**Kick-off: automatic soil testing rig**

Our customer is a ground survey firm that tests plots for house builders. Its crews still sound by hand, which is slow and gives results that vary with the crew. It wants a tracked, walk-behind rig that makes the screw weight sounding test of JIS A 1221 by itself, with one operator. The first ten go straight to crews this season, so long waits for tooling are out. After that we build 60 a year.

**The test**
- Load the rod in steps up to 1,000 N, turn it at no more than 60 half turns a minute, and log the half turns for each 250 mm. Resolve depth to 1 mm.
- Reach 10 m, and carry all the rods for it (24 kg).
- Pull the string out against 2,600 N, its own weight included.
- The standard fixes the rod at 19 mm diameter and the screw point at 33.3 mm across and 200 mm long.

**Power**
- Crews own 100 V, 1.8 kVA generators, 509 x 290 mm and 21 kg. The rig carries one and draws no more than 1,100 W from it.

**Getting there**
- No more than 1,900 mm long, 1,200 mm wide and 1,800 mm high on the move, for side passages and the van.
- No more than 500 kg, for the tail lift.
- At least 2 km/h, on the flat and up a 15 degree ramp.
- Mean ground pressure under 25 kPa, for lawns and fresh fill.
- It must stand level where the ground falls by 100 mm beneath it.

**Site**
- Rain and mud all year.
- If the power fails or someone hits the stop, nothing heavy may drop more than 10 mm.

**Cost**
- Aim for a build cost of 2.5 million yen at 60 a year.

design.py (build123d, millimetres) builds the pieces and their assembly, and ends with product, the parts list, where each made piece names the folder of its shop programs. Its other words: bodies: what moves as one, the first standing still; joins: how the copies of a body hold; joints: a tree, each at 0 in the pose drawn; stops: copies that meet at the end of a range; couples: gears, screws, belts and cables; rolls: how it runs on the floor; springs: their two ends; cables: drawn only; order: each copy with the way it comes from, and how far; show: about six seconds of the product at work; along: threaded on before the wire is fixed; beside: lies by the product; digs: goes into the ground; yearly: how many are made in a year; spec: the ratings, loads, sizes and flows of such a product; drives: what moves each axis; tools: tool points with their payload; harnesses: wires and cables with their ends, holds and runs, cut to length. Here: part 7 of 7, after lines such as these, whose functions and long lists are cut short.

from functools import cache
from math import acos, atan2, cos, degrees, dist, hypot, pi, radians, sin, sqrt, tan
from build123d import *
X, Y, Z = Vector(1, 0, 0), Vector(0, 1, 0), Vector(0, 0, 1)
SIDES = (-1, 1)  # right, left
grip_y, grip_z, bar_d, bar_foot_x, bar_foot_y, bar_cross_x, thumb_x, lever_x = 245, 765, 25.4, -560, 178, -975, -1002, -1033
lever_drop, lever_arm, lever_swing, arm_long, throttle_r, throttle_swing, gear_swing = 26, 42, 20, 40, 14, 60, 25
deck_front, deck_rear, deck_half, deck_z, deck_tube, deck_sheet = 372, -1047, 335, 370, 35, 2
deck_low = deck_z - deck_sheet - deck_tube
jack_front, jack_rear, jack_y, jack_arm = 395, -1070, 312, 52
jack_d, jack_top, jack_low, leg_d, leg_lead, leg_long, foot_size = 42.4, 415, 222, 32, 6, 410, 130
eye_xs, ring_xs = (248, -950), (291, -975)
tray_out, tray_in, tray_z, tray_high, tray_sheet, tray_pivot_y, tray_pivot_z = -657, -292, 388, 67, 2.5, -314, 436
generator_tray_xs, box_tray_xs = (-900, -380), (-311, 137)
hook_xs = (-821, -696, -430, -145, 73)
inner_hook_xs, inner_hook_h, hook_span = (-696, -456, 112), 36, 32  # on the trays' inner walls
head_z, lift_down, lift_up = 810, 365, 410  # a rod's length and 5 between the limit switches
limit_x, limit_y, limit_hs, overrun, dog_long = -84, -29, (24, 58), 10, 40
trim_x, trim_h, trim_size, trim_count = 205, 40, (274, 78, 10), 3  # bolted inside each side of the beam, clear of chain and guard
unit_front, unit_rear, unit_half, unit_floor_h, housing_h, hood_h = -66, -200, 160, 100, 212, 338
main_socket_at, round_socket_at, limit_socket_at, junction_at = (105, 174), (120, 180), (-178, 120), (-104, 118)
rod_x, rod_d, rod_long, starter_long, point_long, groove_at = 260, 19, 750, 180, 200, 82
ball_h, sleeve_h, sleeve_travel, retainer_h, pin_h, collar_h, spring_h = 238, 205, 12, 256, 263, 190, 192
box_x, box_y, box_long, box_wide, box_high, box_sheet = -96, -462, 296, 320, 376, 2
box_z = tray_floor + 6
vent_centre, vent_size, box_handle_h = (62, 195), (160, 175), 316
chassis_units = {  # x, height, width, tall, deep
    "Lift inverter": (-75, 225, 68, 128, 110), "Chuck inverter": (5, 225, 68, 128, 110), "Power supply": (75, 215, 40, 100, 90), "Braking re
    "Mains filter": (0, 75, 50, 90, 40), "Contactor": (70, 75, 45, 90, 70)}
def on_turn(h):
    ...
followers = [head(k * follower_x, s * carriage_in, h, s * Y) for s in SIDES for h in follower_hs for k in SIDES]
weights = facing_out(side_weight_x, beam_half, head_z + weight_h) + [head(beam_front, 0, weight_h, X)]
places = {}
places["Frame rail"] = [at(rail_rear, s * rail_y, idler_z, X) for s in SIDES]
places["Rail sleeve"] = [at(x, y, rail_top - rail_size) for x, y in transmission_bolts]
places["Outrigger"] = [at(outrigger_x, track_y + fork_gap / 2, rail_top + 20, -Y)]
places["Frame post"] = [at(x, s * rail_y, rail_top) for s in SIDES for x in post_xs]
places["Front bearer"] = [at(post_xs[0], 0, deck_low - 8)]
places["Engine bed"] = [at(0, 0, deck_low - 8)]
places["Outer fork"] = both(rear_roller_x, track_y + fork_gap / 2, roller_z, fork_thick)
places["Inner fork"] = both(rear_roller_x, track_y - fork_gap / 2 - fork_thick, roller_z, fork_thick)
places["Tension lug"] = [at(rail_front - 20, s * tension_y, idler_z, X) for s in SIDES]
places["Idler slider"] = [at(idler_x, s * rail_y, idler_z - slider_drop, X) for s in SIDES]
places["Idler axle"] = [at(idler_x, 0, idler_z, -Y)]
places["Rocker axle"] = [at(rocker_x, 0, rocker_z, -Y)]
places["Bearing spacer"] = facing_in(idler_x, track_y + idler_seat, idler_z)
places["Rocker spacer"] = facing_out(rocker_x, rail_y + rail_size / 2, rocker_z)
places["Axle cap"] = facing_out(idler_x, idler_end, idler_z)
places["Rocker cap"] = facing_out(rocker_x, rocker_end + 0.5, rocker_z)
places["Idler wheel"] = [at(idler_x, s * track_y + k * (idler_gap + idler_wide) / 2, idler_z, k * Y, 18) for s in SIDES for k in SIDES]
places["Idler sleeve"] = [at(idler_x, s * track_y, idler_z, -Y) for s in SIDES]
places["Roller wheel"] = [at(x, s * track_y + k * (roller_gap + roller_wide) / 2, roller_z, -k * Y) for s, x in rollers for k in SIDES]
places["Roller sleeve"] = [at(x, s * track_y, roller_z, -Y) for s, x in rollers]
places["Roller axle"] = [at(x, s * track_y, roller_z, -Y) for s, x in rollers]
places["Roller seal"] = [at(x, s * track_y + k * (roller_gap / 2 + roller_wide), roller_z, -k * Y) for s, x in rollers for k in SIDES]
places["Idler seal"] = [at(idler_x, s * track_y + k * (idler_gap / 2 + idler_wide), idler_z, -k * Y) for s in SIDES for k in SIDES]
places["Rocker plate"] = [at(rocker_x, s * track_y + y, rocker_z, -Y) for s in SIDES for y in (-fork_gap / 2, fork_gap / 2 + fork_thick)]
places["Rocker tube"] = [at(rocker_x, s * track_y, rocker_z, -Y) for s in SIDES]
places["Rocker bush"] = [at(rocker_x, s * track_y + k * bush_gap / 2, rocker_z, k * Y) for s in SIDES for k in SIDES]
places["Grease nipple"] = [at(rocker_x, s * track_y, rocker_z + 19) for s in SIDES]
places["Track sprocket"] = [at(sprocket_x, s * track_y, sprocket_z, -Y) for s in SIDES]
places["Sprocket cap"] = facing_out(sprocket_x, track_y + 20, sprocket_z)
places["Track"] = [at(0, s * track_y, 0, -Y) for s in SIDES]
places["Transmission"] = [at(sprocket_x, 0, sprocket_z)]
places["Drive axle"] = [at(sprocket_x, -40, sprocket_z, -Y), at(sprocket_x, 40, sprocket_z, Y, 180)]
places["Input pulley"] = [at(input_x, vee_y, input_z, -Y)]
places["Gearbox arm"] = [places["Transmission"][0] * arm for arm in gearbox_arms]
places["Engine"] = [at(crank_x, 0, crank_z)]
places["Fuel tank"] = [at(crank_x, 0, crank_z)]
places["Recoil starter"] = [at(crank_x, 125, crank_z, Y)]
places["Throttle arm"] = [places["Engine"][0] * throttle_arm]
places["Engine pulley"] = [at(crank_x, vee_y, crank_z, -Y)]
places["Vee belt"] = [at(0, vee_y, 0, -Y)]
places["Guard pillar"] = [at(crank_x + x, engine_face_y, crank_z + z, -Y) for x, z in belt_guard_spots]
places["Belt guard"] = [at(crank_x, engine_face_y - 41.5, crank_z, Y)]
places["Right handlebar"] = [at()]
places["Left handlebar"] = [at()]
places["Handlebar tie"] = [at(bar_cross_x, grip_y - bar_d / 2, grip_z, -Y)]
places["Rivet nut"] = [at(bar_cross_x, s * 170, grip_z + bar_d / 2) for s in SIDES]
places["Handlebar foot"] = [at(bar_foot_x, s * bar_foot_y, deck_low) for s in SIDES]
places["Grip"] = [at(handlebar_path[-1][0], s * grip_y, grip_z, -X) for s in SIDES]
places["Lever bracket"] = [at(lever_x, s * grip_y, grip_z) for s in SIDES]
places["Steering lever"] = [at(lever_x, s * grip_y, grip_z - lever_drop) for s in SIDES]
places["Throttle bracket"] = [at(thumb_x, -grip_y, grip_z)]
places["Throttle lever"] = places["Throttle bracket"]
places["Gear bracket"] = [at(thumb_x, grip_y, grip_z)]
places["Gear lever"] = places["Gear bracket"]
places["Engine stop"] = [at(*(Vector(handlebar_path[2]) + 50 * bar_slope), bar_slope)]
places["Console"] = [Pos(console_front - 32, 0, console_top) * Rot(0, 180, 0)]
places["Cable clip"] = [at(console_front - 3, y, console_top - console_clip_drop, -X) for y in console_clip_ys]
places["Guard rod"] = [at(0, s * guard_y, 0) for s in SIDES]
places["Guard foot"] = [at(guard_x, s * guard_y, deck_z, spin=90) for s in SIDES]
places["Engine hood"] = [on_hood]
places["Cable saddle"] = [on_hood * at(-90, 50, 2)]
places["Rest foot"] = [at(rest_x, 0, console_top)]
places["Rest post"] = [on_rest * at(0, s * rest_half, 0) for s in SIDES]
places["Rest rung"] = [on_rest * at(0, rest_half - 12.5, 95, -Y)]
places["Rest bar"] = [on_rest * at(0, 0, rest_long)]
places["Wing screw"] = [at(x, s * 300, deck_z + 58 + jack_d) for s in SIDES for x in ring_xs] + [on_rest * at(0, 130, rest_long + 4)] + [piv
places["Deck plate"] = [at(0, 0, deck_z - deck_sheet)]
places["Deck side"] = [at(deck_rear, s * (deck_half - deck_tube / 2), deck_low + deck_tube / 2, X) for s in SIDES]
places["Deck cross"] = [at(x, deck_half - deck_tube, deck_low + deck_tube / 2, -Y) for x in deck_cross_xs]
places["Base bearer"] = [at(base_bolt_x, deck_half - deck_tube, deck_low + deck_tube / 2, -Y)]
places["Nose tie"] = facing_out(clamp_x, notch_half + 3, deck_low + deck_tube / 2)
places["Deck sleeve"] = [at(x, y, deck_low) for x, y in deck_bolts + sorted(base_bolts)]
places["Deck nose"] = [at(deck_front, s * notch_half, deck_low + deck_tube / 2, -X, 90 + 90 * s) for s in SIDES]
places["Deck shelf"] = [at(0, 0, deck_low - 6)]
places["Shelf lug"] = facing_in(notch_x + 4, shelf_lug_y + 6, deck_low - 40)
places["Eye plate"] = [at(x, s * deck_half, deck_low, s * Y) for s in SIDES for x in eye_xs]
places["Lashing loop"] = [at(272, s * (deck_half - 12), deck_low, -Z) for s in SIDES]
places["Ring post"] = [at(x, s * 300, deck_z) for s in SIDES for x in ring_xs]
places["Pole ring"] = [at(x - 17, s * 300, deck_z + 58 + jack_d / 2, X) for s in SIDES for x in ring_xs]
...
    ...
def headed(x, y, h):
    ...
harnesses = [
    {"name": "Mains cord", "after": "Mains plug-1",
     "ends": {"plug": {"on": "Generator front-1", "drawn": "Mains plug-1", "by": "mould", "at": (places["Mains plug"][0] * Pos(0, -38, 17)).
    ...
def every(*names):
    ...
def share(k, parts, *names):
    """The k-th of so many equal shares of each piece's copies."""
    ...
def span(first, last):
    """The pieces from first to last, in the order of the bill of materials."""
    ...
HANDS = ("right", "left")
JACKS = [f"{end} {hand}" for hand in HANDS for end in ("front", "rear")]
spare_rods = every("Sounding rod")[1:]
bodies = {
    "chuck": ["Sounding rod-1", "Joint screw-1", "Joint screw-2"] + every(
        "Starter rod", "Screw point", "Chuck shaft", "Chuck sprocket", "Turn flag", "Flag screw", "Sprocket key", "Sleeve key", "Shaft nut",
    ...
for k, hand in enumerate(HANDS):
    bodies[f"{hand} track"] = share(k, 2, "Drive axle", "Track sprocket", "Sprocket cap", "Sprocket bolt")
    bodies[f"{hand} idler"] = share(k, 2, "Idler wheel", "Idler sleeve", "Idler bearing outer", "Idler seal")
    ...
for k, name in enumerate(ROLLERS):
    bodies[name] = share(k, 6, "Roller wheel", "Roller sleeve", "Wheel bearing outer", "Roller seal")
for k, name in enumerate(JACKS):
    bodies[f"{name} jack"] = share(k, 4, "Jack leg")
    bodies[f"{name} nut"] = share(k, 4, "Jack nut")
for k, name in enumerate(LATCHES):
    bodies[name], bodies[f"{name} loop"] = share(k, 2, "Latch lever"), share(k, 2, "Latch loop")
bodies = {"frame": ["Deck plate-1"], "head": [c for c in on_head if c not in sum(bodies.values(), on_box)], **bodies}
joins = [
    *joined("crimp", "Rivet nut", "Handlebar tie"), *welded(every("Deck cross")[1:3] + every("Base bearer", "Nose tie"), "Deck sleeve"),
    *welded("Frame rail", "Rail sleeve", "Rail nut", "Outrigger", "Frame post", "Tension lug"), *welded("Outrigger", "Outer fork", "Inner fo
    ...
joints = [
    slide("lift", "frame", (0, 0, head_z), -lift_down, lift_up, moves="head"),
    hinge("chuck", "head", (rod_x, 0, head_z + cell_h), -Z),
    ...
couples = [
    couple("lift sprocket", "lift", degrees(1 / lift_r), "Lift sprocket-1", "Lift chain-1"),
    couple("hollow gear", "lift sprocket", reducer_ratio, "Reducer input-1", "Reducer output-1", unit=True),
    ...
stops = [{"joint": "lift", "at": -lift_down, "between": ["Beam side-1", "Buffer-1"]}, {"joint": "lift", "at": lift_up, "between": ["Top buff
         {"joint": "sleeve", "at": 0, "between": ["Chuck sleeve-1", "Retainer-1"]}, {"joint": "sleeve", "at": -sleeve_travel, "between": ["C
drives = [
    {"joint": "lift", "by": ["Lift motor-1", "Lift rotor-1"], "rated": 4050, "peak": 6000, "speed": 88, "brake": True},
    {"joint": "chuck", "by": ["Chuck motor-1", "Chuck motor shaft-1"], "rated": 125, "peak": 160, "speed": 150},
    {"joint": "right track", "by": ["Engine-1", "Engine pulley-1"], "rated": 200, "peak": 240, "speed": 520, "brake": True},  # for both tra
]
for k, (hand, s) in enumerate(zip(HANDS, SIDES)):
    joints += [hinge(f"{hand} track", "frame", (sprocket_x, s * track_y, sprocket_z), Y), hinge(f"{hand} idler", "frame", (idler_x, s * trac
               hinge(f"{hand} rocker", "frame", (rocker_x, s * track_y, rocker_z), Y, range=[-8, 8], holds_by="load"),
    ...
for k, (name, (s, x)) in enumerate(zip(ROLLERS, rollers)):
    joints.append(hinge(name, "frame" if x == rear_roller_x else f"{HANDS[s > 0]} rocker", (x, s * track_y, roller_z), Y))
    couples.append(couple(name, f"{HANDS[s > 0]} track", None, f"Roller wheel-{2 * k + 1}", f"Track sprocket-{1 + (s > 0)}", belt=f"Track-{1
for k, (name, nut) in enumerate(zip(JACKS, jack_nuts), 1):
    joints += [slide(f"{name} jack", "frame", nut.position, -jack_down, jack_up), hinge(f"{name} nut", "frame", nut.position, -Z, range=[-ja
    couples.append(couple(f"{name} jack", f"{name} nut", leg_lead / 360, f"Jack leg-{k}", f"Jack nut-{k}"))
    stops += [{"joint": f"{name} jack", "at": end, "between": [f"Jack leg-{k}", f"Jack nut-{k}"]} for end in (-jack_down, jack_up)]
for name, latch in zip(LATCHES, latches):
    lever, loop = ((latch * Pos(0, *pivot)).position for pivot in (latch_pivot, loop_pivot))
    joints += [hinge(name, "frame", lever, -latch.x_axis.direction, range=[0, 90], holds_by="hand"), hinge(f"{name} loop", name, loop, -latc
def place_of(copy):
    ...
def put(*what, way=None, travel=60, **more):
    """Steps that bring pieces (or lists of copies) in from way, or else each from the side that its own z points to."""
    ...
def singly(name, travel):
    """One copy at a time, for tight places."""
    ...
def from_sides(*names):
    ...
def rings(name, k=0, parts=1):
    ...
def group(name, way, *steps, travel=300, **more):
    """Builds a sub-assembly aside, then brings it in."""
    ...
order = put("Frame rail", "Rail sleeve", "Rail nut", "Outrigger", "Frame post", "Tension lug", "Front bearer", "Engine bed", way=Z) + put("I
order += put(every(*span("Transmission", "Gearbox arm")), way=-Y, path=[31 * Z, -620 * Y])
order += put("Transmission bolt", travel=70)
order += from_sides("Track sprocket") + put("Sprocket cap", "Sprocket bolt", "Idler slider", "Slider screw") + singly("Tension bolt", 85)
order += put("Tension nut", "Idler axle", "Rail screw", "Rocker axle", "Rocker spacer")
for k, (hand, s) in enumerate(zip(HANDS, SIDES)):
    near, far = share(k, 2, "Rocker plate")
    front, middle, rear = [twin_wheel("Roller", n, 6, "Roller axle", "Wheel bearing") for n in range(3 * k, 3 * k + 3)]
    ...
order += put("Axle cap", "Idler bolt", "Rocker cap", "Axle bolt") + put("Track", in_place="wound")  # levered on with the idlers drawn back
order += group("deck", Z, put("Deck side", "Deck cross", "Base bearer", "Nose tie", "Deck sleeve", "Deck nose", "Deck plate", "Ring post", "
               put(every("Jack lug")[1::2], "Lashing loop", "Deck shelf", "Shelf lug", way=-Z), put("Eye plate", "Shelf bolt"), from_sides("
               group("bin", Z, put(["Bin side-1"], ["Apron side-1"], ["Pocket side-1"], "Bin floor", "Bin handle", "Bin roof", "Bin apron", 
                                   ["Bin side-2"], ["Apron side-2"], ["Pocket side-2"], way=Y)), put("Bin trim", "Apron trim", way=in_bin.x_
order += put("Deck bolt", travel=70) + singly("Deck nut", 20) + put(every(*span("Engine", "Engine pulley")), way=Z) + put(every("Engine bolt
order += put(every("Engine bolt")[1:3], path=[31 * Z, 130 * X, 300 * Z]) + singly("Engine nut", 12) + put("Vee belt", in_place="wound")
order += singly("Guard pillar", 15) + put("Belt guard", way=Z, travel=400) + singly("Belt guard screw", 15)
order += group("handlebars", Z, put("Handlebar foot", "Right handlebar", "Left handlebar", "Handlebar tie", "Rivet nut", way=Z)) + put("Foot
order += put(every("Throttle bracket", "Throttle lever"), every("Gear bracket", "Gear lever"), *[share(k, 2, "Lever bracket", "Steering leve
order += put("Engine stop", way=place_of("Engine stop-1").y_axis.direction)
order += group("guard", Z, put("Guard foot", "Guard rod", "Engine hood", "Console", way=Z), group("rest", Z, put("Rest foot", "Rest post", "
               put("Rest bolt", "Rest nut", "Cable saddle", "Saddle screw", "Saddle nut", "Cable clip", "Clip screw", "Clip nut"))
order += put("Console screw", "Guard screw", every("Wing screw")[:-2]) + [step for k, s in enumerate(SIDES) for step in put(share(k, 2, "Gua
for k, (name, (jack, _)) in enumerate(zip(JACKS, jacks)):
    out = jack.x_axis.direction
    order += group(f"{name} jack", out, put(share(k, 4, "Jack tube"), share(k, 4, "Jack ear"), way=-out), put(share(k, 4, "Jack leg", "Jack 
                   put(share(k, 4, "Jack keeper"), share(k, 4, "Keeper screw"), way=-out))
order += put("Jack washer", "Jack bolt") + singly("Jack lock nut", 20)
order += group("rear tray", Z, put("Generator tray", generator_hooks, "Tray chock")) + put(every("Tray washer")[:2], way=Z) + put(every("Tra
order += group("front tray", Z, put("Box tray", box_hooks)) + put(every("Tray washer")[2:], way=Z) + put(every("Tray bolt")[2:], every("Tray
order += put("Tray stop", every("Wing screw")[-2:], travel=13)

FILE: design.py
order += group("mast", Z, put("Base tube", "Crush sleeve", "Base tie", "Base plate", "Mast", "Mast cap", way=Z), from_sides("Mast rail"),
               put("Chain backing", "Chain anchor", "Limit dog", way=-X))
order += put("Base clamp", "Clamp bolt", "Clamp nut", "Eye bolt", "Base bolt", "Buffer") + singly("Base nut", 20)
order += group("lift chain", -X, put("Lift chain"), put(["Chain nut-2"], ["Chain nut-1"], way=-Z), put(["Chain nut-3"], ["Chain nut-4"], way=Z))
order += group("head frame", Z, put("Beam top", "Beam side", "Beam end", "Beam web", "Limit bracket", way=-Z), put("Carriage side", "Carriage front", "Carriage cap", "Spindle dowel", way=Z), put("Buffer seat", way=-Z), put("Top buffer"),
               *[put(share(k, 8, "Follower stud", "Follower roller"), way=-stud.z_axis.direction, path=[-40 * stud.z_axis.direction, -400 * Z]) for k, stud in list(enumerate(followers))[::-1]],
               put(["Tie mount-1"], travel=20), singly("Follower nut", 15), singly("Proximity switch", 35)[::-1], *[put(share(k, 2, "Pad shim"), share(k, 2, "Slide pad"), way=-s * Y) for k, s in enumerate(SIDES)])
order += put("Stop block", "Stop screw", "Crossbar", "Crossbar screw") + put(*[share(k, trim_count, "Trim weight") for k in range(trim_count)], way=-Z, travel=90) + put("Trim bolt", travel=45)
order += group(
    "lift unit", -X, put("Gear case", "Idler pin"), put(every(*span("Reducer", "Reducer output")), way=Y),
    group("lift motor", Y, put(every("Lift motor", "Lift rotor"), "Motor pinion", way=-Y)), put("Drive screw", "Reducer screw"),
    group("transmission shaft", -Y, put("Transmission shaft", rings("Case bearing"), way=Y), put("Shaft key", way=place_of("Shaft key-1").x_axis.direction)), put(["Clutch shim-1"]),
    group("hollow gear", -Y, put("Hollow gear", rings("Lift clutch", 0, 2), rings("Lift clutch", 1, 2))), put(["Clutch shim-2"]),
    group("idler gear", -Y, put("Idler gear", "Idler shim", rings("Gear bearing"))), put("Idler collar", "Cover dowel"),
    group("gear cover", -Y, put("Gear cover", rings("Cover bearing"), way=Y), put(["Carry handle-3"], every("Sunk handle screw")[4:])), put("Cover screw"), put("Lift sprocket", "Pulley stub", way=Y),
    group("bearing stand", Y, put("Bearing stand", rings("Stand bearing"))), put("Lift base", "Case screw", "Stand screw", way=-Z),
    group("bulkhead", Y, put("Bulkhead", "Bulkhead seal", way=Z)), put("Bulkhead screw", "Shaft pulley", "Board pillar", "Limit socket"),
    group("depth encoder", Y, put("Encoder bracket", every("Depth encoder", "Encoder shaft"), way=Y), put("Encoder screw", "Encoder pulley", way=-Y)), put("Bracket screw"), put("Encoder belt", in_place="wound"),
    put("Junction board", "Junction screw", "Lift shield", "Shield screw"),
    group("lift housing", Y, put("Lift housing", "Housing nut", "Flange nut", "Lift roof", "Roof grommet", travel=20),
          put(every("Earth stud")[7:10], way=Y), put(["Earth stud-11"], way=X, travel=20), put(every("Earth nut")[7:], travel=20),
          put(["Handle backing-1"], way=-Y, travel=8), put(["Carry handle-4"], every("Handle screw")[:2], "Motor gland", "Motor gland nut", "Main inlet", every("Socket screw")[:4], "Round socket", "Flange screw")),
    put("Housing screw", "Service plug"))
order += singly("Unit bolt", 110) + put(every("Earth screw")[-1:])
order += group(
    "rotation unit", Z, put("Spindle plate", every("Carry handle")[:2], every("Sunk handle screw")[:4], "Turn counter"),
    group("chuck", Z, put("Chuck housing", "Lower seal", way=-Z), put(rings("Roller bearing", 0, 2), rings("Angular bearing", 0, 2), rings("Angular bearing", 1, 2), "Cell spacer", "Load cell", "Lead seal",
                                                                       rings("Roller bearing", 1, 2), "Pressure plate", "Pressure screw", "Upper seal", "Chuck shaft", "Sleeve guide", "Sleeve spring", way=Z),
          put("Sleeve key", way=place_of("Sleeve key-1").x_axis.direction), put("Chuck ball", "Chuck sleeve", "Retainer", "Retainer pin", "Keeper ring")), put("Chuck bolt"),
    put("Motor pedestal", "Pedestal bolt"),
    group("clutch cup", Z, put("Clutch cup", rings("Pedestal bearing"), rings("Chuck clutch", 0, 2), rings("Chuck clutch", 1, 2))),
    group("motor adapter", Z, put("Motor adapter", "Adapter cleat", "Cleat screw")), put("Adapter screw"),
    group("gear motor", Z, put(every("Chuck motor", "Chuck motor shaft")), put("Inner clutch key", way=on_turn(0).x_axis.direction, travel=20)), singly("Motor bolt", 30),
    put("Seal sleeve", "Clutch spacer", way=-Z), put("Sprocket key", way=place_of("Sprocket key-1").x_axis.direction), group("chuck sprocket", -Z, put("Chuck sprocket", "Turn flag", "Flag screw")), put("Shaft nut"),
    put("Slip hub key", way=on_turn(0).x_axis.direction, travel=20), group("motor sprocket", -Z, put("Slip hub", "Motor sprocket", "Slip hub nut", way=-Z)), put("Clutch cap", "Clutch bolt"), put("Drive chain", in_place="wound"),
    group("guard hoops", Z, put("Hoop foot", "Main hoop"), put("Hoop rung", "Side hoop", way=X)),
    singly("Hoop screw", 56), put("Terminal box", "Terminal box screw", "Lead gland", "Conduit gland", "Amplifier board", "Amplifier screw"))
order += singly("Spindle bolt", 25) + singly("Clamp block", 20) + put("Clamp knob", "Round plug") + put("Vented hood", way=Y) + put("Hood screw", "Terminal lid", "Terminal lid screw")
for k, copy in enumerate(every("Side weight", "Front weight")):
    order += group(f"weight {k + 1}", weights[k].z_axis.direction, put([copy], share(k, 3, "Weight handle"), share(k, 3, "Grab screw")))
order += put("Weight bolt") + put("Chain guard", way=-Z) + put("Chain guard screw")
order += group(
    "control box", Z, put("Box floor", "Box back", "Back wall nut", "Box front", "Front wall nut"), put("Lid bumper", way=Y),
    *[group(f"vent hood {k + 1}", -s * X, put(share(k, 2, "Vent hood"), share(k + 1, 3, "Door spacer"), share(k, 2, "Filter mat"), way=s * X)) for k, s in enumerate(SIDES)], put("Vent screw"),
    put("Chassis standoff", way=Y), put(["Earth stud-5"], way=-X), put("Board standoff", every("Earth stud")[:4], "Box foot", way=-Z), put(["Handle backing-2"], way=X), put(["Handle backing-3"], way=-X),
    put(every("Earth nut")[:5], every("Carry handle")[4:], every("Handle screw")[2:], every(*span("Lid latch", "Latch loop")), "Latch screw", "Fan", "Fan screw", "Cord gland", "Cord gland nut", every("Tie mount")[1:],
        "Main socket", every("Socket screw")[4:], "Controller board", "Controller screw"),
    group("chassis", Z, put("Chassis", *chassis_units, "Unit screw", every("Earth screw")[:-1])), put("Chassis screw", "Printer", "Data port", every("Ring nut")[-1:]), put("Breaker", way=Y, path=[80 * Y, 350 * Z]), put("Breaker screw"),
    group("panel", Z, put("Panel", "Panel hinge"), put(["Earth stud-6"], way=Z), put(["Earth nut-6"], every(*span("Push button", "Pilot lamp")), every("Ring nut")[:-1], "Keypad", "Display", "Panel blank")), put("Panel screw"),
    group("door", -Y, put("Box door", every("Door spacer")[:4], "Door seal", way=Y), put(["Earth stud-7"], way=-Y), put(["Earth nut-7"], "Printer window", every("Window hinge", "Hinge leaf"), "Window knob")), put("Door screw"),
    group("lid", Z, put("Box lid", "Lid hinge", way=Z), put("Lid nut", "Lid keeper", "Lid screw", "Lid trim", "Key clip", "Hexagon key", travel=20)))
order += put("Inlet cover", way=-X) + from_sides("Locking pin") + put("Head plug", "Box plug") + put(every(*span("Generator", "Engine switch")), way=Z) + put("Generator strap", "Cross strap", in_place="tied") + put("Mains plug", "Ground plate")
released = {"Chuck sleeve-1": (0, 0, -sleeve_travel), **{ball: 3.55 * place_of(ball).z_axis.direction for ball in every("Chuck ball")}}
order += put(["Sounding rod-1"], aside=released) + put(["Joint screw-1"], "Starter rod", "Screw point", way=-Z) + put(*[[rod] for rod in spare_rods], every("Joint screw")[1:])


def bowden(d, lever, nipple, bare, follower, arm, side, *way):
    """A sheath between two stops on the frame, and the wire in it from a lever's nipple to a control arm's eye."""
    pull = -side * arm.x_axis.direction
    sheath = [["frame", point, direction] for point, direction in ((Vector(nipple) + bare * X, X), *way, ((arm * Pos(side * 45, arm_long, 4)).position, pull))]
    wire = [[lever, nipple, X], *sheath, [follower, (arm * Pos(0, arm_long, 4)).position, pull]]
    return [{"d": d, "finish": "black rubber", "through": sheath}, {"d": 2, "finish": "steel", "through": wire}]


cables = [{"d": 12, "finish": "black rubber", "through": [["frame", (box_x + s * (box_long / 2 + 46), box_y + y, box_z + box_handle_h), (0, 0.3 * y / 40, -1)], ["frame", end, (0, 0.3 * y / 40, -1)]]}
          for s, y, end in ((1, -40, (hook_xs[4], tray_out - 6, tray_z + 10)), (1, 40, (inner_hook_xs[2], tray_in + 16, tray_z + inner_hook_h + hook_span / 2)), (-1, -40, (box_tray_xs[0] + 45, tray_out - 6, tray_z + 20)))]

for k, (hand, s) in enumerate(zip(HANDS, SIDES)):
    cables += bowden(6, f"{hand} lever", (lever_x + 6, s * grip_y, grip_z - lever_drop - lever_arm), 42, f"{hand} clutch arm", places["Gearbox arm"][k], s,
                     ((-935, s * 170, 560), (0, -0.5 * s, -1)), ((-925, s * 74, 300), (0, -0.1 * s, -1)))
cables += bowden(7, "gear lever", (thumb_x, grip_y + 22, grip_z - arm_long), 52, "shift arm", places["Gearbox arm"][2], 1,
                 ((-900, 250, 650), (0, -0.4, -1)), ((-950, 130, 450), (0, -0.5, -1)), ((-860, 74, 265), X))  # push and pull
cables += bowden(5, "throttle", (thumb_x, 0.5 - grip_y - throttle_r, grip_z + 27), 26, "throttle arm", places["Throttle arm"][0], 1, ((-905, -250, 790), (1, 0.4, -0.5)), ((-858, -190, 742), (0.2, 1, -0.1)),
                 *[((clip * Pos(0, 13, 4)).position, Y) for clip in places["Cable clip"]], ((-858, 146, 690), (0.2, 0, -1)), ((-780, 142, 595), (1, 0, -1)))
# Lanyards of the jacks' locking pins and of the inlet's cover
cables += [{"d": 2, "finish": "steel", "through": [["frame", (jack_front - jack_arm - 21, s * (jack_y + 9), deck_z + 12), -X], ["frame", (eye_xs[0], s * (deck_half + 5), deck_low + 65), s * Y], [f"{hand} locking pin", place.position, -Z]]}
           for s, hand, place in zip(SIDES, HANDS, places["Locking pin"])]
cables += [{"d": 2, "finish": "white plastic", "through": [["head", headed(unit_rear - 8, main_socket_at[0] - 35, main_socket_at[1] - 16), (-0.5, 0, -1)], ["inlet cover", places["Inlet cover"][0].position, -Z]]}]


def jacks_at(height):
    return {f"{name} nut": height * 360 / leg_lead for name in JACKS}


product = {
    "name": "Tracked automatic soil testing rig",
    "yearly": 60,
    "pieces": pieces,
    "bodies": bodies,
    "joins": joins,
    "joints": joints,
    "couples": couples,
    "stops": stops,
    "drives": drives,
    "springs": [{"copy": "Sleeve spring-1", "from": ["chuck", (rod_x, 0, head_z + spring_h)], "to": ["sleeve", (rod_x, 0, head_z + sleeve_h + 17)]}],
    "tools": [{"on": "Chuck shaft-1", "at": (rod_x, 0, head_z + ball_h), "payload_kg": 24}],  # the rods for a depth of 10 m
    "harnesses": harnesses,
    "cables": cables,
    "rolls": {"along": X, "wheels": [[f"{hand} idler", f"Idler wheel-{2 * k + 1}"] for k, hand in enumerate(HANDS)], "driven_by": "right idler"},  # it runs on its tracks, which the sprockets drive
    "order": order,
    "beside": ["Ground plate-1"],
    "digs": ["Screw point-1", "Starter rod-1", "Sounding rod-1"],
    "show": [
        {"move": {"lift": lift_up - overrun, **jacks_at(12)}, "seconds": 7},
        {"move": {"throttle": throttle_swing}, "seconds": 0.4},
        {"move": {"right track": 360, "left track": 360}, "seconds": 1.5},
        {"move": {"throttle": 0}, "seconds": 0.4},
        {"move": jacks_at(0), "seconds": 1.5},
        {"move": {"lift": 0}, "seconds": 5, "steady": True},
        {"move": {"lift": overrun - lift_down, "chuck": 540}, "seconds": 4.5, "steady": True},
        {"move": {"sleeve": -sleeve_travel}, "seconds": 0.4},
        {"move": {"sleeve": 0}, "seconds": 0.4},
        {"move": {"lift": 0, "chuck": 720}, "seconds": 6.5},
    ],
    "spec": {"grams": 415000,
             "volts": 100, "watts": 1100, "loads": [{"on": "Chuck shaft-1", "newtons": newtons, "way": way, "at": (rod_x, 0, head_z + ball_h)} for newtons, way in ((1000, Z), (2600, -Z))]},  # full test load, hardest pull
}
